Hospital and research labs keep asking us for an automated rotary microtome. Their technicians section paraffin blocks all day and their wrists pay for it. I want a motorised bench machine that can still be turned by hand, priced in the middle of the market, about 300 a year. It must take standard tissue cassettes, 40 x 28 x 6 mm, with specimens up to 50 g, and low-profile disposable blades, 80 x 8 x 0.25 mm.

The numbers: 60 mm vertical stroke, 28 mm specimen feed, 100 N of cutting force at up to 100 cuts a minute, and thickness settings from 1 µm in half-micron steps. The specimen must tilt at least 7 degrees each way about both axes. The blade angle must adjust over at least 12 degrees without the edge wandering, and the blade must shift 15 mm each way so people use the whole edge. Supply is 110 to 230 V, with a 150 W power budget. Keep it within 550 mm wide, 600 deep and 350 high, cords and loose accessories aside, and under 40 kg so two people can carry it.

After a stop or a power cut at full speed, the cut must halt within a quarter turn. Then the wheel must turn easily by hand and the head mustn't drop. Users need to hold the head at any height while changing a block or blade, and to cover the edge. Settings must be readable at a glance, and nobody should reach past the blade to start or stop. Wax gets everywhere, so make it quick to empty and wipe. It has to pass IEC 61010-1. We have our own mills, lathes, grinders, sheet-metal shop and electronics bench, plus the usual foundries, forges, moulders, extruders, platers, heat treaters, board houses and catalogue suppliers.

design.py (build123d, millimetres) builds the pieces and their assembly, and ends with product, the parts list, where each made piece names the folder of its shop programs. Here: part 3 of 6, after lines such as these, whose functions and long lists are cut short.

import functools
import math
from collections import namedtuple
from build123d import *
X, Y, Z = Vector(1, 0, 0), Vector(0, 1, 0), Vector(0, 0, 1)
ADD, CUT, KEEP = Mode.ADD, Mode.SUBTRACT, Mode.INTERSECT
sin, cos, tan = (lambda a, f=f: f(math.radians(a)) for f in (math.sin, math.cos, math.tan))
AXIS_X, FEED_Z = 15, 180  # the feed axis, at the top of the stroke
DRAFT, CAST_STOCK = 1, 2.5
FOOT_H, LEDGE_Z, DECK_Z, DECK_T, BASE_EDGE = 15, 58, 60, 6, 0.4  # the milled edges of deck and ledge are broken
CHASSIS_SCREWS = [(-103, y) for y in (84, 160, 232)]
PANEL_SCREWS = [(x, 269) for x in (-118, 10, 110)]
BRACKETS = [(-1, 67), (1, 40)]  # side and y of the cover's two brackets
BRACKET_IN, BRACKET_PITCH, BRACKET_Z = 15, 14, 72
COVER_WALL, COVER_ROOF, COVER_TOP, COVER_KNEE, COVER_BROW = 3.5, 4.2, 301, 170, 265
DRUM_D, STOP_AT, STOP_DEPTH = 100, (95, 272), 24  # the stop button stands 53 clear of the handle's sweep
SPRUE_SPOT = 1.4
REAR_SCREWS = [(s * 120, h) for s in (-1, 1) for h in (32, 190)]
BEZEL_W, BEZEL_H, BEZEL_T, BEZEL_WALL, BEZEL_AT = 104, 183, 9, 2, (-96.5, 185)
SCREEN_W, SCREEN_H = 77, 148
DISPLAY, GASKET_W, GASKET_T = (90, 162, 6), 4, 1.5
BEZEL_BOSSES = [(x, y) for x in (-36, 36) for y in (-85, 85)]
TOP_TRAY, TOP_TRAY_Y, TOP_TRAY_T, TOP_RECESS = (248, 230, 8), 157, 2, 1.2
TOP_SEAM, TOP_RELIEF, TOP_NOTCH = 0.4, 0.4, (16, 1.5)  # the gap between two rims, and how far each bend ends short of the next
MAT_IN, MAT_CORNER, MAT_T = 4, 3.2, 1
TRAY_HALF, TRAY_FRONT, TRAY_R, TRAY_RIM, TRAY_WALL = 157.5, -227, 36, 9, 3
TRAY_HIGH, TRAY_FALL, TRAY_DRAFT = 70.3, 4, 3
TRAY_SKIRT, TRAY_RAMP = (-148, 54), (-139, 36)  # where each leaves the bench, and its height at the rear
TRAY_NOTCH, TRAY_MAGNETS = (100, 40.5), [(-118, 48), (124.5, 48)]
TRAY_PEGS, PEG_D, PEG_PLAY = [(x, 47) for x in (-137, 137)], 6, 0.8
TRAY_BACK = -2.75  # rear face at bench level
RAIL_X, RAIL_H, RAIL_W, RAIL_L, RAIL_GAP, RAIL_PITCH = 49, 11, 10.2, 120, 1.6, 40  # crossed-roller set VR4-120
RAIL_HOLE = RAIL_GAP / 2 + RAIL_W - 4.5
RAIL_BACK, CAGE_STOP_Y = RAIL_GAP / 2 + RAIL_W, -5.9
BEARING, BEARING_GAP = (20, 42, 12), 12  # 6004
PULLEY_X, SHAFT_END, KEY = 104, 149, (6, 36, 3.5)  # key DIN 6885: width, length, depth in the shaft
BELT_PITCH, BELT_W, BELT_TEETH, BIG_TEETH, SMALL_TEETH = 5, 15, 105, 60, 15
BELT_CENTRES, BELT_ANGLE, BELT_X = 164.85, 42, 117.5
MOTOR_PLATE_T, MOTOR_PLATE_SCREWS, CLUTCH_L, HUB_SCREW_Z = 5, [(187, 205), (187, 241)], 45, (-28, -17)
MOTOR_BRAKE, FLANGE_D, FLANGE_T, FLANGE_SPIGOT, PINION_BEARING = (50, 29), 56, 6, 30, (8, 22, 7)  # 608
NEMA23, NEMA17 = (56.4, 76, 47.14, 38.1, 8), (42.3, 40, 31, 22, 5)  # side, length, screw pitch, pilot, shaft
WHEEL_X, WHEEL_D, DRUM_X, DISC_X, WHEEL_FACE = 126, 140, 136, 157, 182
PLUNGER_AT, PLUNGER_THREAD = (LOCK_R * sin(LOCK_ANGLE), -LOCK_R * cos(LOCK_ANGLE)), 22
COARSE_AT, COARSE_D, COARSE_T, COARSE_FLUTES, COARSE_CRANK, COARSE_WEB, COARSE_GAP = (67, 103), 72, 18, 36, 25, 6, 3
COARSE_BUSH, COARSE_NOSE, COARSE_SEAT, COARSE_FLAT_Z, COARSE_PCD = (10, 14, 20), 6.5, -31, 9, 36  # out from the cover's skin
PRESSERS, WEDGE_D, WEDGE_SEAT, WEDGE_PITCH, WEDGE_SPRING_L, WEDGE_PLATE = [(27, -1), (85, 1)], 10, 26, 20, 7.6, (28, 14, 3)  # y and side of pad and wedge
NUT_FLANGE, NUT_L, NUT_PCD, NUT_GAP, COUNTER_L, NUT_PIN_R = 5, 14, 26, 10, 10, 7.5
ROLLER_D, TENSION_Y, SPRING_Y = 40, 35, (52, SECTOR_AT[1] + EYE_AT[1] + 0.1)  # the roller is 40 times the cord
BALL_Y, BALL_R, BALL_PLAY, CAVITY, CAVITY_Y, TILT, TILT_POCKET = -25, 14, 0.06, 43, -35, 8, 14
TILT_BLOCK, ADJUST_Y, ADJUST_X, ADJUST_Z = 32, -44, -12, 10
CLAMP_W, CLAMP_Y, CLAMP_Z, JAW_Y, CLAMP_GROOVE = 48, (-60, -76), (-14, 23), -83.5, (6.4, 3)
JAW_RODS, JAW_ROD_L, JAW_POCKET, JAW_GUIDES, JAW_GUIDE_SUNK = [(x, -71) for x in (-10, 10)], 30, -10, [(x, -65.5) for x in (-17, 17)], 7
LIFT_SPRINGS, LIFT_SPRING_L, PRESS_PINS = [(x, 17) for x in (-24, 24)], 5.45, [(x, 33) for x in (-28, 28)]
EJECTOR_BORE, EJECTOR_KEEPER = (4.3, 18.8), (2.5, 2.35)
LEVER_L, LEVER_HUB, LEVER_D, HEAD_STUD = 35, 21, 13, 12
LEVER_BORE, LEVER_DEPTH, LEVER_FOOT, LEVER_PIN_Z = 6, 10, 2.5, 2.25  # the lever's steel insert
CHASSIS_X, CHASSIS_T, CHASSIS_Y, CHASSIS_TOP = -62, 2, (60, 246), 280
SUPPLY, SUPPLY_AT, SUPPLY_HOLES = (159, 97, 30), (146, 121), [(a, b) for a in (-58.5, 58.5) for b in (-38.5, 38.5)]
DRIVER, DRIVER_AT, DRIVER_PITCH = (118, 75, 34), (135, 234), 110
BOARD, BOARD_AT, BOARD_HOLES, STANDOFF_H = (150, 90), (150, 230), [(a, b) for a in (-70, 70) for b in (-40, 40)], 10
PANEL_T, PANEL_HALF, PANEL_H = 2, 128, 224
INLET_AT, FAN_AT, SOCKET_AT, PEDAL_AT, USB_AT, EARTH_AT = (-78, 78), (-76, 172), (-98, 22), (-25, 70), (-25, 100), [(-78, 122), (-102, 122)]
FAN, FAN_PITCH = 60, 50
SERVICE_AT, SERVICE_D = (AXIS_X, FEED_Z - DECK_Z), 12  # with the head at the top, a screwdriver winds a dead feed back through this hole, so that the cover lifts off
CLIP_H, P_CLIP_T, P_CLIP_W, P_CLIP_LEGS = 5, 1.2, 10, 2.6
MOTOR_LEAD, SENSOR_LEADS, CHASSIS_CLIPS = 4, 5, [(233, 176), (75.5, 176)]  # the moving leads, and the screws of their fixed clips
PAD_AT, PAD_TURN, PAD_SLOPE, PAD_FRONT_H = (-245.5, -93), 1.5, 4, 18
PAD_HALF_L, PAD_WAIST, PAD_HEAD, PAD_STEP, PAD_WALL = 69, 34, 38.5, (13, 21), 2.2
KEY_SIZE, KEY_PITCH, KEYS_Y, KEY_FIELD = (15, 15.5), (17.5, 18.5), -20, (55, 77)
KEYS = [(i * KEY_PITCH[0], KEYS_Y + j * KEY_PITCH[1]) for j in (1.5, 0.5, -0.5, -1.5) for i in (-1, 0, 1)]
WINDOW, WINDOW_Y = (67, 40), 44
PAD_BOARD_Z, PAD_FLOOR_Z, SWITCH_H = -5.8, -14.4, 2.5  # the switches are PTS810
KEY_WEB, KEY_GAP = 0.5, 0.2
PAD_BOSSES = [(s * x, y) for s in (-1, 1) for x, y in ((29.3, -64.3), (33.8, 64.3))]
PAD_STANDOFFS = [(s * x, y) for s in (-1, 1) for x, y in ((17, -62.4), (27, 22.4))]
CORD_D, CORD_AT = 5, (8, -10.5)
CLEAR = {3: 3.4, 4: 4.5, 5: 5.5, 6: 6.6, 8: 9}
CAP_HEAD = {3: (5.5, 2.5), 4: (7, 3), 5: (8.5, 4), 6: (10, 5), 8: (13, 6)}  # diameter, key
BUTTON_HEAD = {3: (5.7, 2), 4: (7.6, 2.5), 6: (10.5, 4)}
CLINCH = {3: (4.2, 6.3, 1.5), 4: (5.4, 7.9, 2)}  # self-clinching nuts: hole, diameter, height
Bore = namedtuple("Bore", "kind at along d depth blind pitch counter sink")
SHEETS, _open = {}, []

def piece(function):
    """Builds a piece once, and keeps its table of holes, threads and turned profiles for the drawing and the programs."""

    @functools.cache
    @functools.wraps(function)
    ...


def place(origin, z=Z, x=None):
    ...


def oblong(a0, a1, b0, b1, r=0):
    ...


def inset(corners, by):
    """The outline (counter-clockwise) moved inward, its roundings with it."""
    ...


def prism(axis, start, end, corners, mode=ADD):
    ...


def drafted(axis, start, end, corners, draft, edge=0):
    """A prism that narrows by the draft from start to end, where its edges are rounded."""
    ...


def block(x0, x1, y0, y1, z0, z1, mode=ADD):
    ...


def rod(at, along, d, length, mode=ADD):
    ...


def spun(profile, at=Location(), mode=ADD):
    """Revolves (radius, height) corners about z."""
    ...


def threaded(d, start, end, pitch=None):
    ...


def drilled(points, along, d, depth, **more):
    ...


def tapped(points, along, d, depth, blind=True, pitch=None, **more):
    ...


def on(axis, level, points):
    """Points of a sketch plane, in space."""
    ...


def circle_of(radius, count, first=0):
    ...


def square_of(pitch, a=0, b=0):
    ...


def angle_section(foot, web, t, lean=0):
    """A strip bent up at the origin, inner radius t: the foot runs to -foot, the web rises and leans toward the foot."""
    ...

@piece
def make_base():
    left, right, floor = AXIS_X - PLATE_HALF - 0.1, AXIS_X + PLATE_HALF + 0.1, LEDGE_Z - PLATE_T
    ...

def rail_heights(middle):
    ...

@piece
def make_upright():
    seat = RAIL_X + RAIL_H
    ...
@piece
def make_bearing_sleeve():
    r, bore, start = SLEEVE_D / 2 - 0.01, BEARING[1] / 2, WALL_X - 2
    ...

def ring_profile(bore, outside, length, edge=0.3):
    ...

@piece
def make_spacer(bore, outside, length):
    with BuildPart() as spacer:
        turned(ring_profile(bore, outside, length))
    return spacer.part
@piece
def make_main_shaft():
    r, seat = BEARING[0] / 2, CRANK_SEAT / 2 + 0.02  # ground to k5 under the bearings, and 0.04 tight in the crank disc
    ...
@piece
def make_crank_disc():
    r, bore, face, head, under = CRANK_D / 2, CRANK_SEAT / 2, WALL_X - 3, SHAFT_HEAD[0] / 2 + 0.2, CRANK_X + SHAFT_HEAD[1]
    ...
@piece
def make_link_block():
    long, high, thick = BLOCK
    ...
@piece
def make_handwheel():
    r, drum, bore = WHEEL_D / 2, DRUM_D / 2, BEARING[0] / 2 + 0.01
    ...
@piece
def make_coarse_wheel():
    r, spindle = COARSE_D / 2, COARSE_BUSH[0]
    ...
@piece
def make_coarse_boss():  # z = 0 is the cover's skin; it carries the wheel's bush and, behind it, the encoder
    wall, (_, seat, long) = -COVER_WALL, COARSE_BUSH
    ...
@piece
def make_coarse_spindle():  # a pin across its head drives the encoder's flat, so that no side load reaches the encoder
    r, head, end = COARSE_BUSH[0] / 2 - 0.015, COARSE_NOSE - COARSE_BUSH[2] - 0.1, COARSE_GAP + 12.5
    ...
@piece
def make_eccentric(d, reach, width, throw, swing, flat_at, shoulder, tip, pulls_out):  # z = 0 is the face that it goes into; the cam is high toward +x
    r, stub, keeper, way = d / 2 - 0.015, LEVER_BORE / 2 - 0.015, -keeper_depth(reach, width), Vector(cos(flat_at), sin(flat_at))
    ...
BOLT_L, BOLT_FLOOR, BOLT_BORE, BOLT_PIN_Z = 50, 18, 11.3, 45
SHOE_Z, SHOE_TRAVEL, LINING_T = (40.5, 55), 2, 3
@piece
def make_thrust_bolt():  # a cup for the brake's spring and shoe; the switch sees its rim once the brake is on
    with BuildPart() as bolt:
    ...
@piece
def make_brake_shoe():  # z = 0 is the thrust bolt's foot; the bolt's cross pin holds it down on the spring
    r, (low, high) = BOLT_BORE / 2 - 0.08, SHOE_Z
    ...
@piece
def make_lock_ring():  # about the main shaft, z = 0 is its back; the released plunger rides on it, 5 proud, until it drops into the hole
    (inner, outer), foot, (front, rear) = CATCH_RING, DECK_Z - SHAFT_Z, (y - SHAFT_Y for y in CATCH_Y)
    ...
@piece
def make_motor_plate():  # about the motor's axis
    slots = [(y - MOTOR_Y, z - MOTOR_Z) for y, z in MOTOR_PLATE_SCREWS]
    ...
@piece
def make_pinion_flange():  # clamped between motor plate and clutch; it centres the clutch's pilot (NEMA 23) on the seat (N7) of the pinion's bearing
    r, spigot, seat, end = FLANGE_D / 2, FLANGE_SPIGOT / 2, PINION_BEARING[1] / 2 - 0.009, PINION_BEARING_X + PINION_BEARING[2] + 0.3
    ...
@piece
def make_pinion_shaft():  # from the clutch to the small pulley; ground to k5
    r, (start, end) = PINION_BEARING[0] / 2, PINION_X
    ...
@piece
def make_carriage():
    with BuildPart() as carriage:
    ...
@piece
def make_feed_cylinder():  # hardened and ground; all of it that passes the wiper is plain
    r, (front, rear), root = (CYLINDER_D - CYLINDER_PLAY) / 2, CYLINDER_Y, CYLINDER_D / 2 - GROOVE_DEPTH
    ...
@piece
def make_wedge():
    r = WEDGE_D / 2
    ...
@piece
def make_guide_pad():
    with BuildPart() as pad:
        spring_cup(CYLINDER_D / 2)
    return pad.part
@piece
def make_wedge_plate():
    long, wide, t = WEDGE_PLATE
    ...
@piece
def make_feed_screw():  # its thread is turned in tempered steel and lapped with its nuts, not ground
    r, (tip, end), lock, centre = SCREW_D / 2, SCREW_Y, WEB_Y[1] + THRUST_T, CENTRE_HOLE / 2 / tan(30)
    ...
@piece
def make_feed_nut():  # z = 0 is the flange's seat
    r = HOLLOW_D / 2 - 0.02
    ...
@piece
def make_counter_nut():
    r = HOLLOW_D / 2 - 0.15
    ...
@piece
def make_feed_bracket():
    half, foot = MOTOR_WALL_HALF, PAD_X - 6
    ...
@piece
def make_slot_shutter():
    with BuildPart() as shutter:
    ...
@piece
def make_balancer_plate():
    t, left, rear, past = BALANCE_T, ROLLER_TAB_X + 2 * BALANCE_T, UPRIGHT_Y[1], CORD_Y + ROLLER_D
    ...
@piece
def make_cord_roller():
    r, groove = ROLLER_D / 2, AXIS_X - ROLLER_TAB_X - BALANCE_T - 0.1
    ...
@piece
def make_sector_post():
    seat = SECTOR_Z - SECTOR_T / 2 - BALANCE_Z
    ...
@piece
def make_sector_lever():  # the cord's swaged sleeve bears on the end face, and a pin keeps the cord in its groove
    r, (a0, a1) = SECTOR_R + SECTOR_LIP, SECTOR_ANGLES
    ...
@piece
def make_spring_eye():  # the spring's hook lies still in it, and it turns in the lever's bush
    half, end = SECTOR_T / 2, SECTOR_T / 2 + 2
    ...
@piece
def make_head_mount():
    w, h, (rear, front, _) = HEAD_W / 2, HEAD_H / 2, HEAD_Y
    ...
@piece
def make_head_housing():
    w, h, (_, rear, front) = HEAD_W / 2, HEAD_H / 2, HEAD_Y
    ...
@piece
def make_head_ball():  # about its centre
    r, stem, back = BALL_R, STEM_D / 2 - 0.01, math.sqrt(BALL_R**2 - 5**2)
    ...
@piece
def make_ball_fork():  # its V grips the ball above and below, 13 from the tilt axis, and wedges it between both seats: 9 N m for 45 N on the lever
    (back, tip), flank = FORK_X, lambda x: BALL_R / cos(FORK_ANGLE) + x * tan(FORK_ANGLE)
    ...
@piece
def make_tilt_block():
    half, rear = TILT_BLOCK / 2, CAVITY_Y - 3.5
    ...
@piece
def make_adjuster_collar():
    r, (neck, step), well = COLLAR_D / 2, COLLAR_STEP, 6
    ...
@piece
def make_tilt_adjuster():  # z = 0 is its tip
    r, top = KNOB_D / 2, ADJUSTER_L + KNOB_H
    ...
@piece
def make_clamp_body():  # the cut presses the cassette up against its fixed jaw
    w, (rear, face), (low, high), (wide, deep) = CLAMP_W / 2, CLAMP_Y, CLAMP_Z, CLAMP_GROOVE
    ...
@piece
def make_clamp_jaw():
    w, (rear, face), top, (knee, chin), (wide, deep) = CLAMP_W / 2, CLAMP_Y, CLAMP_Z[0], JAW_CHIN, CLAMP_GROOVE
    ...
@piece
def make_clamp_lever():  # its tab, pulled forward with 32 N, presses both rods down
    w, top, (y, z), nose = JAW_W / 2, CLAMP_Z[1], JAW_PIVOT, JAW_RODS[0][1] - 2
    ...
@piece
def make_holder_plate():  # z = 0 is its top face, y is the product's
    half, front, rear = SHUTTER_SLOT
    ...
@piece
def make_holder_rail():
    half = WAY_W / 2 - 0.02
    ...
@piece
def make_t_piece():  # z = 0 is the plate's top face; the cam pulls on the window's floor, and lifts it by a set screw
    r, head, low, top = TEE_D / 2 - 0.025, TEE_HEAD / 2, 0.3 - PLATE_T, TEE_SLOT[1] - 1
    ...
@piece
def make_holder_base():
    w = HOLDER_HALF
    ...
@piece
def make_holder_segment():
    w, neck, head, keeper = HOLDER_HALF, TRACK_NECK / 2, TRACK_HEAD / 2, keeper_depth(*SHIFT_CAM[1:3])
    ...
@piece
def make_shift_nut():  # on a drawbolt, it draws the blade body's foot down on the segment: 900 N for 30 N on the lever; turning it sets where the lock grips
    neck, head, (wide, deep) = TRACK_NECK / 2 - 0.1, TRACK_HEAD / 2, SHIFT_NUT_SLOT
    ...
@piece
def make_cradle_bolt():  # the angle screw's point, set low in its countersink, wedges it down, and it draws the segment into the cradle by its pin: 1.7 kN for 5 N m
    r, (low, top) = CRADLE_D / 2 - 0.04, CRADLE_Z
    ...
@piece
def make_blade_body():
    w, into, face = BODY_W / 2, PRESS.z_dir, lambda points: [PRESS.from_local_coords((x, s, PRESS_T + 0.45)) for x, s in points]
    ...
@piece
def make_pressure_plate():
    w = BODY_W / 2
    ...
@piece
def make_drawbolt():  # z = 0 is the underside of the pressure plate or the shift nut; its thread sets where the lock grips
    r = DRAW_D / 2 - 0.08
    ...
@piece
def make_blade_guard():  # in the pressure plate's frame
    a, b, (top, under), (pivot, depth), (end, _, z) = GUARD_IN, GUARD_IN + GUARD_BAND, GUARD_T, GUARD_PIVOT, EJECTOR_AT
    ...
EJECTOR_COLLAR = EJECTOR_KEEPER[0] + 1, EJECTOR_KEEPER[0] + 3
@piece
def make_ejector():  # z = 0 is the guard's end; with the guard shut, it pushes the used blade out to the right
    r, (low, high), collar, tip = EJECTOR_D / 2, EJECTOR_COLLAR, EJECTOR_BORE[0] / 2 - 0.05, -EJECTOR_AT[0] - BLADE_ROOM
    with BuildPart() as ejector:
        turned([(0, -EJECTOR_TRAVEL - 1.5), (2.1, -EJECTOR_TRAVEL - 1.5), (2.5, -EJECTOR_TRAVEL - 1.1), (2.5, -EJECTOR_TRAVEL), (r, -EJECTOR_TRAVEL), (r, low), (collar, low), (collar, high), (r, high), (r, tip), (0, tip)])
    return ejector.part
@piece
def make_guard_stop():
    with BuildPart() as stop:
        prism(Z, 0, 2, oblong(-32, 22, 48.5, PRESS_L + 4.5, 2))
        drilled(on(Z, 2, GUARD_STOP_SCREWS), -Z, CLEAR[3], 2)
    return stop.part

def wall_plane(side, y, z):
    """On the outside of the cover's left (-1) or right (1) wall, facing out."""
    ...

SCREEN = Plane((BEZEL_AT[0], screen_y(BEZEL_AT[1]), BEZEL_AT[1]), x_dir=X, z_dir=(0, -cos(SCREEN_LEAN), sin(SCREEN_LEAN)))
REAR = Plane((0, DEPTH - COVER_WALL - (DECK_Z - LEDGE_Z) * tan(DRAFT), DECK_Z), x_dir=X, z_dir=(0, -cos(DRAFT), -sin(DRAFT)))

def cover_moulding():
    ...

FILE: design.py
@piece
def make_cover():
    with BuildPart() as cover:
        add(cover_moulding())
        drilled([SCREEN.from_local_coords(p) for p in BEZEL_BOSSES], -SCREEN.z_dir, 3.4, 4)
        drilled([REAR.from_local_coords((x, h, -COVER_WALL - 0.1)) for x, h in REAR_SCREWS], REAR.z_dir, CLEAR[4], 4)
        for plane, d in [(wall_plane(side, y, BRACKET_Z), CLEAR[4]) for side, y in BRACKETS] + [(wall_plane(-1, *COARSE_AT), 18.5), (wall_plane(1, *STOP_AT), 16.5)]:
            drilled([plane.origin], -plane.z_dir, d, 4)
        left = wall_plane(-1, *COARSE_AT)
        drilled([left.from_local_coords(p) for p in circle_of(COARSE_PCD / 2, 3, 90)], -left.z_dir, CLEAR[4], 4)
        spun([(0, -SPRUE_SPOT), (SPRUE_SPOT * tan(59), 0), (0, 0)], Pos(0, TOP_TRAY_Y, COVER_TOP - TOP_RECESS), CUT)  # a drill's point takes the sprue away and leaves the roof shut
    return cover.part


@piece
def make_cover_bracket():
    t, web = 2, place((0, 0, 0), (cos(DRAFT), 0, sin(DRAFT)), Y)
    with BuildPart() as bracket:
        prism(Y, -13, 13, angle_section(BRACKET_IN + 6, BRACKET_Z - DECK_Z + 7, t, DRAFT))
        drilled(on(Z, t, [(-BRACKET_IN, s * BRACKET_PITCH / 2) for s in (-1, 1)]), -Z, CLEAR[4], t)
        drilled([(web * Pos(0, BRACKET_Z - DECK_Z, 0)).position], -Plane(web).z_dir, CLINCH[4][0], t)
    return bracket.part


@functools.cache
def bezel_outside():
    w, h = BEZEL_W / 2, BEZEL_H / 2
    with BuildPart() as body:
        add(drafted(Z, 0, BEZEL_T, oblong(-w, w, -h, h, 4), 3, edge=1.5))
        add(drafted(Z, BEZEL_T + 0.5, BEZEL_T - BEZEL_WALL - 0.5, oblong(-SCREEN_W / 2 - 2.5, SCREEN_W / 2 + 2.5, -SCREEN_H / 2 - 2.5, SCREEN_H / 2 + 2.5, 5), 40), mode=CUT)
    return body.part


@piece
def make_screen_bezel():
    w, h, roof = BEZEL_W / 2 - BEZEL_WALL, BEZEL_H / 2 - BEZEL_WALL, BEZEL_T - BEZEL_WALL
    with BuildPart() as bezel:
        add(bezel_outside())
        add(drafted(Z, 0, roof, oblong(-w, w, -h, h, 2), 3, edge=BEZEL_WALL / 2), mode=CUT)
        for x, y in BEZEL_BOSSES:  # screw bosses, tied to the rim
            add(drafted(Z, roof, 0, oblong(x - 3, x + 3, *sorted((y - math.copysign(3.2, y), math.copysign(h + 0.8, y))), 2), 1))
            spun([(0, 0), (1.2, 0), (1.1, roof), (0, roof)], Pos(x, y, 0), CUT)
        for s in (-1, 1):  # ribs that centre the display
            for y in (-55, 55):
                add(drafted(Z, roof, 1, oblong(*sorted((s * (DISPLAY[0] / 2 + 0.2), s * (w + 0.8))), y - 0.7, y + 0.7), 1))
    return bezel.part


def top_tray_outline(by, r):
    long, deep, _ = TOP_TRAY
    return oblong(by - long / 2, long / 2 - by, by - deep / 2, deep / 2 - by, r)


@piece
def make_top_tray():  # folded from sheet; the front and rear rims lap the ends of the side rims
    (long, deep, high), (wide, low), t = TOP_TRAY, TOP_NOTCH, TOP_TRAY_T
    with BuildPart() as tray:
        for axis, end, half, short in ((X, long / 2, deep / 2, 0), (Y, deep / 2, long / 2, t + TOP_SEAM)):
            bend = end - 2 * t - TOP_RELIEF
            prism(axis, -bend, bend, [(-half, high), (-half, 0, 2 * t), (half, 0, 2 * t), (half, high), (half - t, high), (half - t, t, t), (t - half, t, t), (t - half, high)])
            for rim in (-half, half - t):
                prism(axis, short - end, end - short, oblong(rim, rim + t, 2 * t, high))
        block(AXIS_X - wide / 2, AXIS_X + wide / 2, 0, deep, high - low, high, CUT)
    return tray.part


@piece
def make_tray_mat():
    with BuildPart() as mat:
        prism(Z, 0, MAT_T, top_tray_outline(MAT_IN, MAT_CORNER))
    return mat.part


def tray_back(z):
    return TRAY_BACK + z * tan(DRAFT)


def under_rim(drop):
    """All that lies below the tray's sloping rim."""
    prism(X, -200, 200, [(-300, -60), (100, -60), (100, TRAY_HIGH - drop + 100 * tan(TRAY_FALL)), (-300, TRAY_HIGH - drop - 300 * tan(TRAY_FALL))], KEEP)


def tray_skirt(wall):
    corners = [(-TRAY_HALF, TRAY_FRONT, TRAY_R), (TRAY_HALF, TRAY_FRONT, TRAY_R), (TRAY_HALF, 60, 0), (-TRAY_HALF, 60, 0)]
    with BuildPart() as skirt:
        add(drafted(Z, 0, 80, inset(corners, wall), TRAY_DRAFT))
        under_rim(wall)
        if not wall:
            top = skirt.faces().sort_by(Axis.Z)[-1]
            fillet([e for e in top.edges() if e.center().Y < 40], 3.5)
    return skirt.part


def tray_basin(grow, rear):
    """The basin's room (grow = 0), or its outside."""
    by = TRAY_RIM + 62 * tan(TRAY_DRAFT) - 18 * tan(2) - grow
    corners = [(by - TRAY_HALF, TRAY_FRONT + by, TRAY_R - by), (TRAY_HALF - by, TRAY_FRONT + by, TRAY_R - by), (TRAY_HALF - by, 60, 0), (by - TRAY_HALF, 60, 0)]
    (foot, high), floor = TRAY_RAMP, TRAY_WALL - grow
    with BuildPart() as basin:
        add(drafted(Z, 80, -1, corners, 2))
        prism(X, -200, 200, [(-300, floor), (foot, floor, 60 + grow), (60, floor + high * (1 - 60 / foot)), (60, 90), (-300, 90)], KEEP)
        fillet([e for e in basin.edges() if e.center().Z < 60 and e.center().Y < 50 and abs(e.tangent_at(0.5).Z) < 0.5 and (abs(e.center().X) > 100 or e.center().Y < -200)], 4 + grow)
        if rear:
            prism(X, -200, 200, [(tray_back(-5) - TRAY_WALL - 1, -5), (100, -5), (100, 90), (tray_back(90) - TRAY_WALL + 0.6, 90)], CUT)
    return basin.part


@functools.cache
def tray_outside():
    """The tray as seen from above, solid, and running on to the rear."""
    half, low = TRAY_NOTCH
    wide = TRAY_HALF - TRAY_RIM - 7
    with BuildPart() as form:
        add(tray_skirt(0))
        add(tray_basin(0, True), mode=CUT)
        add(drafted(Z, 85, LEDGE_Z, oblong(-wide, wide, -15, 80, 3), 5), mode=CUT)  # the rear wall is lower than the rim
        add(drafted(Z, 85, low, oblong(AXIS_X - half - 1.5, AXIS_X + half + 1.5, -15, 80, 3), 3), mode=CUT)  # and is notched for the holder plate
    return form.part


def tray_trim():
    """Side view of all that lies under the skirt's edge."""
    foot, high = TRAY_SKIRT
    return [(-300, -60), (100, -60), (100, high), (0, high), (foot, 0, 60), (-300, 0)]


@functools.cache
def tray_moulding():
    with BuildPart() as hollow:
        add(tray_skirt(TRAY_WALL))
        add(tray_basin(TRAY_WALL, False), mode=CUT)
    with BuildPart() as skirt_cut:
        prism(X, -200, 200, tray_trim())
        add(tray_skirt(TRAY_WALL + 0.5), mode=CUT)
    with BuildPart() as tray:
        add(tray_outside())
        add(hollow.part, mode=CUT)
        add(skirt_cut.part, mode=CUT)
        prism(X, -200, 200, [(tray_back(-5), -5), (100, -5), (100, 90), (tray_back(90), 90)], CUT)
    return tray.part


@piece
def make_waste_tray():
    with BuildPart() as tray:
        add(tray_moulding())
        drilled([(x, tray_back(z) + 0.1, z - PEG_PLAY / 2) for x, z in TRAY_PEGS], -Y, PEG_D + PEG_PLAY, 4.5)  # its rear hangs on the base's two pegs
    return tray.part


# ================================================================ Electrics and keypad

SUPPLY_SCREWS = [(SUPPLY_AT[0] + a, SUPPLY_AT[1] + b) for a, b in SUPPLY_HOLES]
BOARD_SCREWS = [(BOARD_AT[0] + a, BOARD_AT[1] + b) for a, b in BOARD_HOLES]
DRIVER_SCREWS = [(DRIVER_AT[0] + s * DRIVER_PITCH / 2, DRIVER_AT[1]) for s in (-1, 1)]


@piece
def make_chassis():  # z = 0 is the deck
    t, down = CHASSIS_T, lambda points: on(X, 0, [(y, z - DECK_Z) for y, z in points])
    with BuildPart() as chassis:
        prism(Y, *CHASSIS_Y, angle_section(50, CHASSIS_TOP - DECK_Z, t))
        drilled(on(Z, t, [(x - CHASSIS_X, y) for x, y in CHASSIS_SCREWS]), -Z, CLEAR[4], t)
        drilled(down(SUPPLY_SCREWS), -X, CLEAR[3], t)
        drilled(down(BOARD_SCREWS), -X, 4.2, t)
        drilled(down(DRIVER_SCREWS + CHASSIS_CLIPS), -X, CLINCH[4][0], t)
    return chassis.part


def fan_slots():
    return [oblong(FAN_AT[0] + 7 * i - 1.75, FAN_AT[0] + 7 * i + 1.75, FAN_AT[1] + 15 * j - 6, FAN_AT[1] + 15 * j + 6, 1.75) for i in range(-3, 4) for j in (-1, 0, 1) if abs(i) < 3 or j == 0]


def air_slots():
    return [oblong(x - 1.75, x + 1.75, h, h + 26, 1.75) for x in range(30, 101, 7) for h in (22, 53)]

@piece
def make_rear_panel():  # in the frame REAR
    t, (ix, ih) = PANEL_T, INLET_AT
    flange = REAR.location.inverse()
    with BuildPart() as panel:
        prism(X, -PANEL_HALF, PANEL_HALF, [(b, -a, *r) for a, b, *r in [(a * cos(DRAFT) + b * sin(DRAFT), b * cos(DRAFT) - a * sin(DRAFT), *r) for a, b, *r in angle_section(22, PANEL_H, t, DRAFT)]])
        for corners in fan_slots() + air_slots() + [oblong(ix - 13.75, ix + 13.75, ih - 23.75, ih + 23.75, 2), oblong(PEDAL_AT[0] - 9.8, PEDAL_AT[0] + 9.8, PEDAL_AT[1] - 5.6, PEDAL_AT[1] + 5.6, 2), oblong(USB_AT[0] - 7.5, USB_AT[0] + 7.5, USB_AT[1] - 4, USB_AT[1] + 4, 1)]:
            prism(Z, 0, t, corners, CUT)  # vents; cut-outs for IEC C14, D-sub 9 and USB A
        drilled(on(Z, t, [SOCKET_AT]), -Z, 12.2, t)
        drilled(on(Z, t, [SERVICE_AT]), -Z, SERVICE_D, t)
        drilled(on(Z, t, REAR_SCREWS + EARTH_AT), -Z, CLINCH[4][0], t)
        drilled(on(Z, t, square_of(FAN_PITCH, *FAN_AT)), -Z, CLEAR[4], t)
        drilled(on(Z, t, port_screws()), -Z, CLEAR[3], t)
        block(*[x for x, _ in port_screws()[:2]], PEDAL_AT[1] - 1.1, PEDAL_AT[1] + 1.1, 0, t, CUT)  # the D-sub's cut-out runs into its screw holes, so that no thin web is left
        drilled(on(Z, t, inlet_screws()), -Z, CLINCH[3][0], t)
        drilled([(flange * Pos(x, y, DECK_Z + t)).position for x, y in PANEL_SCREWS], Vector(0, -cos(DRAFT), sin(DRAFT)), CLEAR[4], t)
    return panel.part


def port_screws():
    return [(x + s * 12.5, h) for x, h in (PEDAL_AT, USB_AT) for s in (-1, 1)]


def inlet_screws():
    return [(INLET_AT[0] + s * 20, INLET_AT[1]) for s in (-1, 1)]


@piece
def make_controller_board():
    with BuildPart() as board:
        prism(Z, 0, 1.6, oblong(-BOARD[0] / 2, BOARD[0] / 2, -BOARD[1] / 2, BOARD[1] / 2))
        drilled(on(Z, 1.6, BOARD_HOLES), -Z, 3.2, 1.6)
    return board.part


PAD_BOARD = [(-23, -66), (23, -66), (23, -59.5), (31, -59.5), (31, 59.5), (-31, 59.5), (-31, -59.5), (-23, -59.5)]


@piece
def make_keypad_board():
    with BuildPart() as board:
        prism(Z, 0, 1.6, PAD_BOARD)
        drilled(on(Z, 1.6, PAD_STANDOFFS), -Z, 3.2, 1.6)
    return board.part


def keypad_outline():
    right = [(PAD_WAIST, -PAD_HALF_L, 5), (PAD_WAIST, PAD_STEP[0], 4), (PAD_HEAD, PAD_STEP[1], 5), (PAD_HEAD, PAD_HALF_L, 5)]
    return right + [(-x, y, r) for x, y, r in right[::-1]]


def keypad_floor():
    """Side view of all that lies under the shell's rim."""
    return [(y, -PAD_FRONT_H - (y + PAD_HALF_L) * tan(PAD_SLOPE)) for y in (-120, 120)] + [(120, -70), (-120, -70)]


def key_outline(x, y, play=0):
    w, h = KEY_SIZE[0] / 2 + play, KEY_SIZE[1] / 2 + play
    return oblong(x - w, x + w, y - h, y + h, 3 + play)


def field_outline(play=0):
    return oblong(-KEY_FIELD[0] / 2 - play, KEY_FIELD[0] / 2 + play, KEYS_Y - KEY_FIELD[1] / 2 - play, KEYS_Y + KEY_FIELD[1] / 2 + play, 2)


def window_outline(play=0):
    return oblong(-WINDOW[0] / 2 - play, WINDOW[0] / 2 + play, WINDOW_Y - WINDOW[1] / 2 - play, WINDOW_Y + WINDOW[1] / 2 + play, 2)


@functools.cache
def keypad_outside():
    with BuildPart() as body:
        add(drafted(Z, -32, 0, inset(keypad_outline(), -32 * tan(1.5)), 1.5, edge=2.5))
        prism(Z, -0.5, 1, field_outline(0.15), CUT)
        prism(Z, -1, 1, window_outline(0.15), CUT)
        add([drafted(Z, 0, -PAD_WALL, key_outline(x, y, 0.35), 3) for x, y in KEYS], mode=CUT)
        add(drafted(Z, 0, -PAD_WALL, oblong(-29, 29, WINDOW_Y - 15, WINDOW_Y + 15, 2), 3), mode=CUT)
    return body.part


@functools.cache
def keypad_moulding():
    with BuildPart() as shell:
        add(keypad_outside())
        add(drafted(Z, -33, -PAD_WALL, inset(keypad_outline(), PAD_WALL - 33 * tan(1.5)), 1.5, edge=PAD_WALL / 2), mode=CUT)
        for x, y in PAD_BOSSES:
            spun([(0, -PAD_WALL), (3.2, -PAD_WALL), (3, PAD_FLOOR_Z), (0, PAD_FLOOR_Z)], Pos(x, y, 0))
            spun([(0, -PAD_WALL - 0.5), (1.05, -PAD_WALL - 0.5), (1.2, PAD_FLOOR_Z), (0, PAD_FLOOR_Z)], Pos(x, y, 0), CUT)
        prism(X, -60, 60, keypad_floor(), CUT)
    return shell.part


@piece
def make_keypad_shell():
    with BuildPart() as shell:
        add(keypad_moulding())
        drilled([(CORD_AT[0], PAD_HALF_L + 0.6, CORD_AT[1])], -Y, 7, 3.4)
    return shell.part


@piece
def make_keypad_floor():
    with BuildPart() as floor:
        prism(Z, 0, 1, inset(keypad_outline(), PAD_WALL - 0.05))
        drilled(on(Z, 1, PAD_BOSSES), -Z, 3.1, 1)
        drilled(on(Z, 1, PAD_STANDOFFS), -Z, 4.2, 1)
    return floor.part


@piece
def make_key_mat():
    web = -PAD_WALL - KEY_WEB
    with BuildPart() as mat:
        prism(Z, PAD_BOARD_Z, -PAD_WALL, field_outline())
        add([drafted(Z, -PAD_WALL, 1.5, key_outline(x, y), 3, edge=1) for x, y in KEYS])
        add(drafted(Z, PAD_BOARD_Z, web, field_outline(-1), 3), mode=CUT)  # room for the switches, under a thin web
        for x, y in KEYS:  # plungers
            spun([(0, PAD_BOARD_Z + SWITCH_H + KEY_GAP), (1.5, PAD_BOARD_Z + SWITCH_H + KEY_GAP), (1.7, web), (0, web)], Pos(x, y, 0))
        for i in (-0.5, 0.5):  # posts that carry the web between the keys
            for j in (-1, 0, 1):
                spun([(0, PAD_BOARD_Z), (1, PAD_BOARD_Z), (1.2, web), (0, web)], Pos(i * KEY_PITCH[0], KEYS_Y + j * KEY_PITCH[1], 0))
    return mat.part


@piece
def make_key_overlay():
    with BuildPart() as overlay:
        prism(Z, 0, 0.5, field_outline())
        for x, y in KEYS:
            prism(Z, 0, 0.5, key_outline(x, y, 0.3), CUT)
    return overlay.part


@piece
def make_keypad_window():
    with BuildPart() as window:
        prism(Z, 0, 1, window_outline())
    return window.part


# ================================================================ Springs: wire, outside, active coils, free and fitted length

HEAD_SPRING_L = CAVITY / 2 - TILT_BLOCK / 2 + TILT_POCKET
SPRINGS = {
    "Wedge spring": (1.1, 7, 3, 10.1, WEDGE_SPRING_L),  # 59 N
    "Nut spring": (1.4, 12, 2.5, 14.5, NUT_GAP),  # 58 N, against 30 N of friction in the guide
    "Tilt spring": (0.8, 4.8, 14, 26, HEAD_SPRING_L),  # 18 N at the least, against 5.4 N of weight
    "Jaw spring": (1, 6.6, 14, 36, CLAMP_Z[0] + JAW_ROD_L - JAW_POCKET),  # the pair puts 90 N on a cassette
    "Lift spring": (0.45, 3.9, 4, 7.5, LIFT_SPRING_L),
    "Ejector spring": (0.3, 3.9, 10, 19, EJECTOR_BORE[1] - EJECTOR_COLLAR[1]),
    "Brake spring": (2.2, 11, 6, 27.5, SHOE_Z[0] - BOLT_FLOOR),  # 290 N as fitted, 350 N on the drum
    "Balancer spring": (3.2, 26, 20, 108.5, SPRING_Y[1] - SPRING_Y[0]),  # 35 to 48 N on the cord, against 44 N of weight: at most 0.11 N m is left on the wheel
}


@piece
def make_spring(name):
    wire, outside, _, _, fitted = SPRINGS[name]
    with BuildPart() as spring:
        rod((0, 0, 0), Z, outside, fitted)
        rod((0, 0, 0), Z, outside - 2 * wire, fitted, CUT)
    return spring.part


# ================================================================ Bought parts


def hexagon(flats, low, high, mode=ADD):
    prism(Z, low, high, circle_of(flats / 2 / cos(30), 6), mode)


def shank(d, length):
    return [(0, -length), (0.38 * d, -length), (d / 2, 0.12 * d - length), (d / 2, 0)]


@piece
def make_screw(standard, d, length):
    with BuildPart() as screw:
        if standard == "ISO4762":
            head, key = CAP_HEAD[d]
            spun(shank(d, length) + [(head / 2, 0), (head / 2, 0.9 * d), (0.45 * head, d), (0, d)])
            hexagon(key, 0.45 * d, d, CUT)
        elif standard == "ISO7380":
            head, key = BUTTON_HEAD[d]
            spun(shank(d, length) + [(head / 2, 0), (head / 2, 0.1 * d), (0.37 * head, 0.42 * d), (0.42 * d, 0.55 * d), (0, 0.55 * d)])
            hexagon(key, 0.2 * d, d, CUT)
        elif standard == "ISO4026":
            spun(shank(d, length) + [(0, 0)])
            hexagon(d / 2, -0.4 * min(d, length), 0, CUT)
        else:  # pan-head tapping screw
            spun([(0, -length), (0.3, -length), (d / 2, 2.3 - length), (d / 2, 0), (2.75, 0), (2.75, 1.4), (1.8, 2.4), (0, 2.4)])
            block(-1.4, 1.4, -0.35, 0.35, 1, 3, CUT)
            block(-0.35, 0.35, -1.4, 1.4, 1, 3, CUT)
    return screw.part


@piece
def make_shoulder_screw(d, length, thread, reach, head):
    with BuildPart() as screw:
        spun(shank(thread, reach) + [(d / 2 - 0.01, 0), (d / 2 - 0.01, length), (head / 2, length), (head / 2, length + 0.75 * d), (0, length + 0.75 * d)])
        hexagon(d / 2, length + 0.37 * d, length + d, CUT)
        threaded(thread, 0, -reach)
    return screw.part


@piece
def make_pin(d, length, edge=None):
    edge = edge or 0.1 * d
    with BuildPart() as pin:
        spun([(0, 0), (d / 2 - edge, 0), (d / 2, edge), (d / 2, length - edge), (d / 2 - edge, length), (0, length)])
    return pin.part


@piece
def make_ring(bore, outside, length, edge=0):
    with BuildPart() as ring:
        spun(ring_profile(bore, outside, length, edge) if edge else oblong(bore / 2, outside / 2, 0, length))
    return ring.part


@piece
def make_spring_pin(d, length, wall, slot):  # ISO 8752, below z = 0
    with BuildPart() as pin:
        with Locations((0, 0, -length / 2)):
            Cylinder(d / 2, length)
            chamfer(pin.edges().filter_by(GeomType.CIRCLE), 0.45, wall / 2)
            Cylinder(d / 2 - wall, length, mode=CUT)
        block(-slot / 2, slot / 2, -d, 0, -length, 0, CUT)
    return pin.part


@piece
def make_nut(d, flats, high, pitch=None):
    with BuildPart() as nut:
        hexagon(flats, 0, high)
        tapped([(0, 0, high)], -Z, d, high, blind=False, pitch=pitch)
    return nut.part


@piece
def make_clinch_nut(d):
    hole, body, high = CLINCH[d]
    with BuildPart() as nut:
        spun([(d / 2, -0.9), (hole / 2, -0.9), (hole / 2, 0), (body / 2, 0), (body / 2, high), (d / 2, high)])
    return nut.part


@piece
def make_clip(bore, outside, thick, gap):
    with BuildPart() as clip:
        spun(oblong(bore / 2, outside / 2, 0, thick))
        block(0, outside, -gap / 2, gap / 2, 0, thick, CUT)
    return clip.part


@piece
def make_key(wide, long):
    with BuildPart() as key:
        prism(X, 0, wide, oblong(-wide / 2, wide / 2, -long / 2, long / 2, wide / 2))
    return key.part


@piece
def make_stud_pad(d, high, thread, reach):
    """A rubber foot below z = 0, with its stud above."""
    with BuildPart() as pad:
        spun([(0, -high), (0.44 * d, -high, 1.5), (d / 2, 0), (thread / 2, 0), (thread / 2, reach), (0, reach)])
        threaded(thread, 0, reach)
    return pad.part


@piece
def make_guide_rail():  # z is its height, the V groove looks along +y at the guide's middle
    v = 2.83
    with BuildPart() as rail:
        prism(X, -RAIL_L / 2, RAIL_L / 2, [(-RAIL_BACK, 0), (-RAIL_GAP / 2, 0), (-RAIL_GAP / 2, RAIL_H / 2 - v + RAIL_GAP / 2), (-v, RAIL_H / 2), (-RAIL_GAP / 2, RAIL_H / 2 + v - RAIL_GAP / 2), (-RAIL_GAP / 2, RAIL_H), (-RAIL_BACK, RAIL_H)])
        drilled(on(Z, RAIL_H, [(x, -RAIL_HOLE) for x in rail_heights(0)]), -Z, 4.3, RAIL_H, counter=(7.6, 4.2))
        for s in (-1, 1):
            tapped([(s * RAIL_L / 2, CAGE_STOP_Y, RAIL_H / 2)], -X * s, 3, 7)
    return rail.part


@piece
def make_cage_stop():  # its head stands over the end of the V groove
    with BuildPart() as stop:
        spun(shank(3, 5) + [(4.5, 0), (4.5, 1.7), (4.2, 2), (0, 2)])
        hexagon(2, 0.5, 2, CUT)
        threaded(3, 0, -5)
    return stop.part


@piece
def make_roller_cage():
    with BuildPart() as cage:
        block(-42, 42, -0.25, 0.25, 1, RAIL_H - 1)
        for k in range(12):
            way = Vector(0, (-1) ** k, 1).normalized()
            rod(Vector(7 * k - 38.5, 0, RAIL_H / 2) - way * 1.9, way, 3.99, 3.8)
    return cage.part


@piece
def make_stepper(side, length, pitch, pilot, shaft):
    with BuildPart() as motor:
        c, h = 4, side / 2
        prism(Z, -length, 0, [(h, c - h), (h, h - c), (h - c, h), (c - h, h), (-h, h - c), (-h, c - h), (c - h, -h), (h - c, -h)])
        rod((0, 0, 0), Z, pilot, 1.6)
        if side > 50:  # the corners are cut back to a flange
            for x, y in square_of(2 * h):
                prism(Z, -length, -5, oblong(x - 9.6, x + 9.6, y - 9.6, y + 9.6, 4.8), CUT)
        drilled(on(Z, 0, square_of(pitch)), -Z, 5.1 if side > 50 else 3.2, length)
        rod((0, 0, -length), Z, shaft + 0.1, length + 2, CUT)
        block(-8, 8, -h - 6, -h, 2 - length, 11 - length)  # keyed socket
    return motor.part


@piece
def make_brake_motor():  # its spring-applied brake lies before the clutch, so that the handwheel is free whenever the clutch is open
    with BuildPart() as motor:
        add(make_stepper(*NEMA23))
        rod((0, 0, -NEMA23[1]), -Z, *MOTOR_BRAKE)
    return motor.part


@piece
def make_motor_shaft(d, start, end, flat=0.5, slot=0):
    with BuildPart() as shaft:
        spun([(0, start), (d / 2, start), (d / 2, end - 0.4), (d / 2 - 0.4, end), (0, end)])
        block(d / 2 - flat, d, -d, d, end - 10, end, CUT)
        if slot:
            block(-d, d, -slot / 2, slot / 2, start, start + 1.5 * slot, CUT)
    return shaft.part


@piece
def make_clutch_housing():  # NEMA 23 faces at both ends
    side, _, pitch, pilot, _ = NEMA23
    with BuildPart() as clutch:
        prism(Z, -CLUTCH_L, 0, oblong(-side / 2, side / 2, -side / 2, side / 2, 4))
        rod((0, 0, 0), Z, pilot, 1.6)
        spun([(0, -CLUTCH_L), (pilot / 2 + 0.02, -CLUTCH_L), (pilot / 2 + 0.02, 2 - CLUTCH_L), (17.1, 2 - CLUTCH_L), (17.1, -12), (4.5, -12), (4.5, 2), (0, 2)], mode=CUT)
        tapped(on(Z, 0, square_of(pitch)), -Z, 5, 10)
        tapped(on(Z, -CLUTCH_L, square_of(pitch)), Z, 5, 10)
        for z in HUB_SCREW_Z:  # for the key of the hubs' set screws
            rod((0, 0, z), (cos(BELT_ANGLE), sin(BELT_ANGLE), 0), 5, side, CUT)
        block(-5, 5, -side / 2 - 6, -side / 2, -28, -18)  # keyed socket
    return clutch.part


@piece
def make_clutch_rotor():
    with BuildPart() as rotor:
        spun(oblong(4, 17, 3 - CLUTCH_L, -12.1))
        tapped([(17, 0, z) for z in HUB_SCREW_Z], -X, 4, 14, blind=False)
    return rotor.part


@piece
def make_cone_screw(d, length):  # ISO 4027; z = 0 is the apex of its 90 degree point
    with BuildPart() as screw:
        spun([(0, 1), (1, 1), (d / 2, d / 2), (d / 2, length + 1), (0, length + 1)])
        hexagon(d / 2, length - 4, length + 1, CUT)
        threaded(d, d / 2, length + 1)
    return screw.part


BELT_R = [n * BELT_PITCH / (2 * math.pi) for n in (BIG_TEETH, SMALL_TEETH)]
BELT_SLANT = math.asin((BELT_R[0] - BELT_R[1]) / BELT_CENTRES)
BELT_RUN = BELT_CENTRES * math.cos(BELT_SLANT)


def belt_point(s, h):
    """The point s along the belt, clockwise from the top of the large pulley, and h outside the pitch line."""
    (r1, r2), a = BELT_R, BELT_SLANT
    wrap = r2 * (math.pi - 2 * a)
    if s < BELT_RUN:
        return (r1 + h) * math.sin(a) + s * math.cos(a), (r1 + h) * math.cos(a) - s * math.sin(a)
    if s < BELT_RUN + wrap:
        t = math.pi / 2 - a - (s - BELT_RUN) / r2
        return BELT_CENTRES + (r2 + h) * math.cos(t), (r2 + h) * math.sin(t)
    s -= BELT_RUN + wrap
    if s < BELT_RUN:
        return BELT_CENTRES + (r2 + h) * math.sin(a) - s * math.cos(a), -(r2 + h) * math.cos(a) - s * math.sin(a)
    t = a - math.pi / 2 - (s - BELT_RUN) / r1
    return (r1 + h) * math.cos(t), (r1 + h) * math.sin(t)


@piece
def make_belt():
    tooth = [(-1.7, -0.57), (-1.3, -1.6), (-0.6, -2.45), (0.6, -2.45), (1.3, -1.6), (1.7, -0.57)]
    with BuildPart() as belt:
        with BuildSketch(Plane.XY.offset(-BELT_W / 2)):
            Circle(BELT_R[0] + 1.17)
            with Locations((BELT_CENTRES, 0)):
                Circle(BELT_R[1] + 1.17)
            upper = [belt_point(s, 1.17) for s in (0, BELT_RUN)]
            Polygon(*[(x, -y) for x, y in upper], *upper[::-1], align=None)
            Polygon(*[belt_point((k + 0.5) * BELT_PITCH + u, h) for k in range(BELT_TEETH) for u, h in tooth][::-1], align=None, mode=CUT)
        extrude(amount=BELT_W)
    return belt.part


@piece
def make_pulley(teeth):  # z = 0 is the belt's middle, +x points from the large pulley to the small one
    large = teeth == BIG_TEETH
    r, face = BELT_R[not large] - 0.6, BELT_W / 2 + 1
    x, y = belt_point((BELT_TEETH - 10.5 if large else round(BELT_RUN / BELT_PITCH) + 2.5) * BELT_PITCH, 0)
    with BuildPart() as pulley:
        with BuildSketch(Plane.XY.offset(-face)):
            Circle(r)
            with PolarLocations(r, teeth, math.degrees(math.atan2(y, x if large else x - BELT_CENTRES))):
                Ellipse(2.4, 1.8, mode=CUT)
        extrude(amount=2 * face)
        if large:  # it has no flanges
            rod((0, 0, PULLEY_X - BELT_X), Z, 26, 10)
            rod((0, 0, -20), Z, BEARING[0] + 0.02, 40, CUT)
            with Locations(Rot(0, 0, 90 - BELT_ANGLE)):
                Box(BEARING[0] / 2 + 2.8, KEY[0], 40, align=(Align.MIN, Align.CENTER, Align.CENTER), mode=CUT)
        else:
            for s in (-1, 1):
                rod((0, 0, s * face), Z * s, 2 * r + 4.7, 1.5)
            rod((0, 0, face), Z, 18, 9.5)
            rod((0, 0, -20), Z, NEMA23[4], 40, CUT)
            tapped([(9, 0, face + 5.5)], -X, 4, 6, blind=False)
    return pulley.part


@piece
def make_box_unit(long, wide, high, holes_at=(), d=0):
    """A sensor or module in a plain case, with through holes."""
    with BuildPart() as unit:
        prism(Z, 0, high, oblong(-long / 2, long / 2, -wide / 2, wide / 2, 1))
        if holes_at:
            drilled(on(Z, high, holes_at), -Z, d, high)
    return unit.part


@piece
def make_clamping_lever():
    r, hub = LEVER_D / 2, LEVER_HUB
    with BuildPart() as lever:
        for x, z, wide, thick in ((0, hub - 7, 11, 12), (9, hub - 4, 9.4, 9), (20, hub + 0.5, 8.6, 7), (LEVER_L + 1, hub + 6, 9.4, 6.4)):
            with BuildSketch(Plane((x, 0, z), x_dir=Y, z_dir=X)):
                Ellipse(wide / 2, thick / 2)
        loft()
        fillet(lever.edges().group_by(Axis.X)[-1], 1.6)
        spun([(0, 2), (r, 2), (r - 0.3, hub, 1.2), (0, hub)])
        rod((0, 0, hub - 1), Z, 8, 4, CUT)
        rod((0, 0, 0), Z, 8, 13, CUT)
    return lever.part


@piece
def make_lever_insert(stud):  # with a stud of this length, or with a plain bore
    with BuildPart() as insert:
        spun((shank(6, stud) if stud else [(0, 0)]) + [(5, 0), (5, LEVER_FOOT + 2), (4, LEVER_FOOT + 2), (4, LEVER_FOOT + 13), (0, LEVER_FOOT + 13)])
        if stud:
            threaded(6, 0, -stud)
        else:
            rod((0, 0, 0), Z, LEVER_BORE, LEVER_DEPTH + 0.5, CUT)
            rod((-6, 0, LEVER_PIN_Z), X, 2, 12, CUT)
    return insert.part


@piece
def make_lever_cap():
    with BuildPart() as button:
        spun([(0, LEVER_HUB - 1), (4, LEVER_HUB - 1), (4, LEVER_HUB + 2.2, 1), (0, LEVER_HUB + 2.2)])
    return button.part


@piece
def make_handle_spindle(thread, length):
    with BuildPart() as spindle:
        spun(shank(thread, 12) + [(thread, 0), (thread, 1.5), (thread / 2, 1.5), (thread / 2, length - 10), (0.8 * thread, length - 10), (0.8 * thread, length - 4), (0, length - 4)])
        hexagon(CAP_HEAD[thread][1], length - 8, length, CUT)
        threaded(thread, 0, -12)
    return spindle.part


@piece
def make_handle_grip(thread, length, root, tip, edge):
    with BuildPart() as grip:
        spun([(thread / 2 + 0.05, 1.6), (root / 2, 1.6, 1), (tip / 2, length, edge), (0.8 * thread + 0.2, length), (0.8 * thread + 0.2, length - 10.1), (thread / 2 + 0.05, length - 10.1)])
    return grip.part


@piece
def make_plunger_body():  # z = 0 is the wheel's face
    with BuildPart() as body:
        rod((0, 0, 0), -Z, 12, PLUNGER_THREAD)
        hexagon(14, 0, 6)
        rod((0, 0, 6), -Z, 6.06, PLUNGER_THREAD + 6, CUT)
        threaded(12, 0, -PLUNGER_THREAD, 1.5)
    return body.part


@piece
def make_plunger_pin():
    tip = DRUM_X - WHEEL_FACE
    with BuildPart() as pin:
        spun([(0, tip), (2.5, tip), (3, tip + 0.5), (3, 12), (7, 12), (7, 18), (10, 21), (10, 27, 3), (0, 27)])
    return pin.part


@piece
def make_plug_cap():
    with BuildPart() as cap:
        spun([(0, 0), (11.2, 0), (11.2, -9.5), (11.95, -9.5), (12.95, -3.3), (12.45, -2.5), (12.45, 0), (15, 0), (15, 1.5, 1), (0, 1.5)])
        with Locations((0, 0, -5.8)), PolarLocations(12.5, 6):  # slots between its fingers
            Box(6, 2.3, 10, mode=CUT)
    return cap.part


@piece
def make_service_plug():  # z = 0 is the panel's outer face
    r = SERVICE_D / 2
    with BuildPart() as plug:
        spun([(0, 0), (r - 1.1, 0), (r - 1.1, -9.5), (r - 0.55, -9.5), (r + 0.3, -3.8), (r - 0.05, -PANEL_T), (r - 0.05, 0), (7.75, 0), (7.75, 1.5, 1), (0, 1.5)])
        with Locations((0, 0, -5.8)), PolarLocations(r, 4):  # slots between its fingers
            Box(6, 1.5, 10, mode=CUT)
    return plug.part


@piece
def make_panel_encoder():  # the panel's inner face is z = 0
    with BuildPart() as encoder:
        spun([(0, -18), (11, -18), (11, 0), (5, 0), (5, 6.5), (3.03, 6.5), (3.03, -9), (0, -9)])
        threaded(10, 0, 6.5, 0.75)
    return encoder.part


@piece
def make_proximity_switch():  # it senses at z = 0
    with BuildPart() as switch:
        spun([(0, -18), (2.5, -18), (2.5, -0.3), (2.2, 0), (0, 0)])
        threaded(5, 0, -18, 0.5)
    return switch.part


@piece
def make_stop_body():
    with BuildPart() as body:
        spun([(0, -STOP_DEPTH), (7.5, -STOP_DEPTH), (7.5, -11), (8, -11), (8, 0), (10, 0), (10, 5, 1), (6.7, 5), (6.7, 0), (0, 0)])
        threaded(16, -0.5, -11, 1)
    return body.part


@piece
def make_stop_head():
    with BuildPart() as head:
        spun([(0, 4), (6.55, 4), (6.55, 13), (15, 13, 1.5), (15, 27, 7), (0, 27)])
    return head.part


@piece
def make_display():
    w, h, t = DISPLAY
    with BuildPart() as display:
        block(-w / 2, w / 2, -h / 2, h / 2, 0, t)
        block(-28, 28, -55, 55, -9, 0)  # its own controller, with a keyed socket
    return display.part


@piece
def make_screen_gasket():  # the bezel squeezes it by a third
    w, h, t = DISPLAY
    with BuildPart() as gasket:
        block(-w / 2, w / 2, -h / 2, h / 2, t, t + GASKET_T)
        block(GASKET_W - w / 2, w / 2 - GASKET_W, GASKET_W - h / 2, h / 2 - GASKET_W, t, BEZEL_T, CUT)
    return gasket.part


@piece
def make_power_supply():
    long, wide, high = SUPPLY
    with BuildPart() as supply:
        block(-long / 2, long / 2 - 17, -wide / 2, wide / 2, 0, high)
        block(-long / 2, long / 2, -wide / 2, wide / 2, 0, 1.5)
        block(long / 2 - 17, long / 2 - 2, -35, 35, 0, 17)  # covered screw terminals
        with BuildSketch(Plane.XY.offset(high)):
            with Locations((-8.5, 0)), GridLocations(10, 28, 12, 3):
                SlotOverall(22, 4, rotation=90)
        extrude(amount=-1, mode=CUT)
        tapped(on(Z, 0, SUPPLY_HOLES), Z, 3, 2.5)
    return supply.part


@piece
def make_stepper_driver():
    long, wide, high = DRIVER
    with BuildPart() as driver:
        block(-long / 2, long / 2, -wide / 2, wide / 2, 0, 3)
        block(9 - long / 2, long / 2 - 9, -wide / 2, wide / 2, 0, high)
        block(-44, 44, -wide / 2 - 8, -wide / 2, 10, 24)  # plug-in terminals
        drilled(on(Z, 3, [(s * DRIVER_PITCH / 2, 0) for s in (-1, 1)]), -Z, CLEAR[4], 3)
    return driver.part


@piece
def make_mains_inlet():  # IEC 60320 C14; z points out of the machine
    with BuildPart() as inlet:
        prism(Z, 0, 3, [(-15.5, -25.75, 2), (15.5, -25.75, 2), (26, 0, 5), (15.5, 25.75, 2), (-15.5, 25.75, 2), (-26, 0, 5)])
        prism(Z, -24, 0, oblong(-13.55, 13.55, -23.55, 23.55, 2.3))
        prism(Z, -13.5, 3, [(-12.3, -21.8), (12.3, -21.8), (12.3, -10.2), (7.3, -5.2), (-7.3, -5.2), (-12.3, -10.2)], CUT)
        for x, y in ((-7, -15.5), (7, -15.5), (0, -11.5)):
            block(x - 1, x + 1, y - 2, y + 2, -14, 1)
            block(x - 0.4, x + 0.4, y - 2.4, y + 2.4, -32, -24)
        block(-12, 12, -3.5, 4.5, 3, 4)  # fuse drawer
        prism(Y, 8, 20.5, [(-9, 3), (9, 3), (9, 7), (0, 4.5), (-9, 4.5)])  # rocker
        drilled(on(Z, 3, [(-20, 0), (20, 0)]), -Z, CLEAR[3], 3)
    return inlet.part


@piece
def make_fan():
    with BuildPart() as fan:
        prism(Z, 0, 15, oblong(-FAN / 2, FAN / 2, -FAN / 2, FAN / 2, 4))
        spun(oblong(13, FAN / 2 - 1.5, 0, 15), mode=CUT)
        with Locations((0, 0, 14)), PolarLocations(21, 4):
            Box(18, 3, 2)
        with Locations((0, 0, 6.5)), PolarLocations(20, 7), Locations(Rot(35, 0, 0)):
            Box(15, 12, 1)
        tapped(on(Z, 0, square_of(FAN_PITCH)), Z, 4, 15, blind=False)
    return fan.part


@piece
def make_port(wide, high):  # a panel socket with two tapped ears; z points into the machine
    with BuildPart() as port:
        prism(Z, 0, 6, oblong(-16, 16, -6.3, 6.3, 2))
        prism(Z, -PANEL_T - (4 if high > 8 else 0), 14, oblong(-wide / 2, wide / 2, -high / 2, high / 2, 1.9 if high > 8 else 0.9))
        block(1.5 - wide / 2, wide / 2 - 1.5, 1.3 - high / 2, high / 2 - 1.3, -8, 2, CUT)
        tapped(on(Z, 0, [(-12.5, 0), (12.5, 0)]), Z, 3, 6, blind=False)
    return port.part


@piece
def make_keypad_socket():  # GX12; z points out of the machine
    with BuildPart() as socket:
        spun([(0, -11), (6, -11), (6, 0), (7.5, 0), (7.5, 2), (6, 2), (6, 7), (4.3, 7), (4.3, 1), (0, 1)])
        threaded(12, 0, -11, 1)
        threaded(12, 2, 7, 1)
    return socket.part

@piece
def make_keypad_plug():
    with BuildPart() as plug:
        spun([(0, 1.5), (4.25, 1.5), (4.25, 7), (6, 7), (6, 2.5), (7.5, 2.5), (7.5, 11), (5.5, 12), (5.5, 24), (4, 28), (0, 28)])
        _open[-1].holes.append(Bore("tap", Vector(0, 0, 2.5), Z, 12, 4.5, False, 1, None, 0))
    return plug.part


@piece
def make_grommet():
    with BuildPart() as grommet:
        spun([(CORD_D / 2, -4.4), (4.2, -4.4), (4.2, -2.7), (3.5, -2.7), (3.5, 0), (4.5, 0), (3.3, 7), (CORD_D / 2, 7)])
    return grommet.part


@piece
def make_cable_clip(high):  # the cable runs along x
    with BuildPart() as clip:
        block(-7, 7, -6, 6, 0, 1.2)
        block(-4, 4, -1.5, 1.5, 1, high)
        rod((-4, 0, high), X, 7.2, 8)
        rod((-4, 0, high), X, 5.2, 8, CUT)
    return clip.part


def p_clip_eye(d):
    """The cable's axis, from the screw and over the seat."""
    return d / 2 + 8, d / 2 + P_CLIP_T


@piece
def make_p_clip(d):  # the cable runs along y, over the origin
    (screw, eye), t = p_clip_eye(d), P_CLIP_T
    r, bend, upper, end = eye - t / 2, 1 + t / 2, P_CLIP_LEGS - t / 2, screw + P_CLIP_W / 2
    fall = math.degrees(math.asin((eye - upper - bend) / (r + bend)))
    with BuildPart() as band:
        with BuildLine(Plane.XZ) as path:
            Line((end, t / 2), (0, t / 2))
            CenterArc((0, eye), r, -90, -270 - fall)
            CenterArc(((r + bend) * cos(fall), upper + bend), bend, 180 - fall, 90 + fall)
            Line(((r + bend) * cos(fall), upper), (end, upper))
        with BuildSketch(Plane(origin=(end, 0, t / 2), x_dir=Y, z_dir=-X)):
            Rectangle(P_CLIP_W, t)
        sweep(path=path.line)
        drilled([(screw, 0, 0)], Z, 4.4, 5)
        fillet(band.edges().filter_by(Axis.Z).group_by(Axis.X)[-1], 0.4 * P_CLIP_W)
    return band.part


@piece
def make_eye_stud(d, length):  # the eye stands above z = 0
    with BuildPart() as stud:
        spun(shank(d, length) + [(0.7 * d, 0), (0.7 * d, 2), (0, 2)])
        prism(Y, -1.25, 1.25, [(-0.7 * d, 1), (0.7 * d, 1), (0.7 * d, 2.1 * d, 0.6 * d), (-0.7 * d, 2.1 * d, 0.6 * d)])
        rod((0, -2, 1.4 * d), Y, 0.75 * d, 4, CUT)
        threaded(d, 0, -length)
    return stud.part
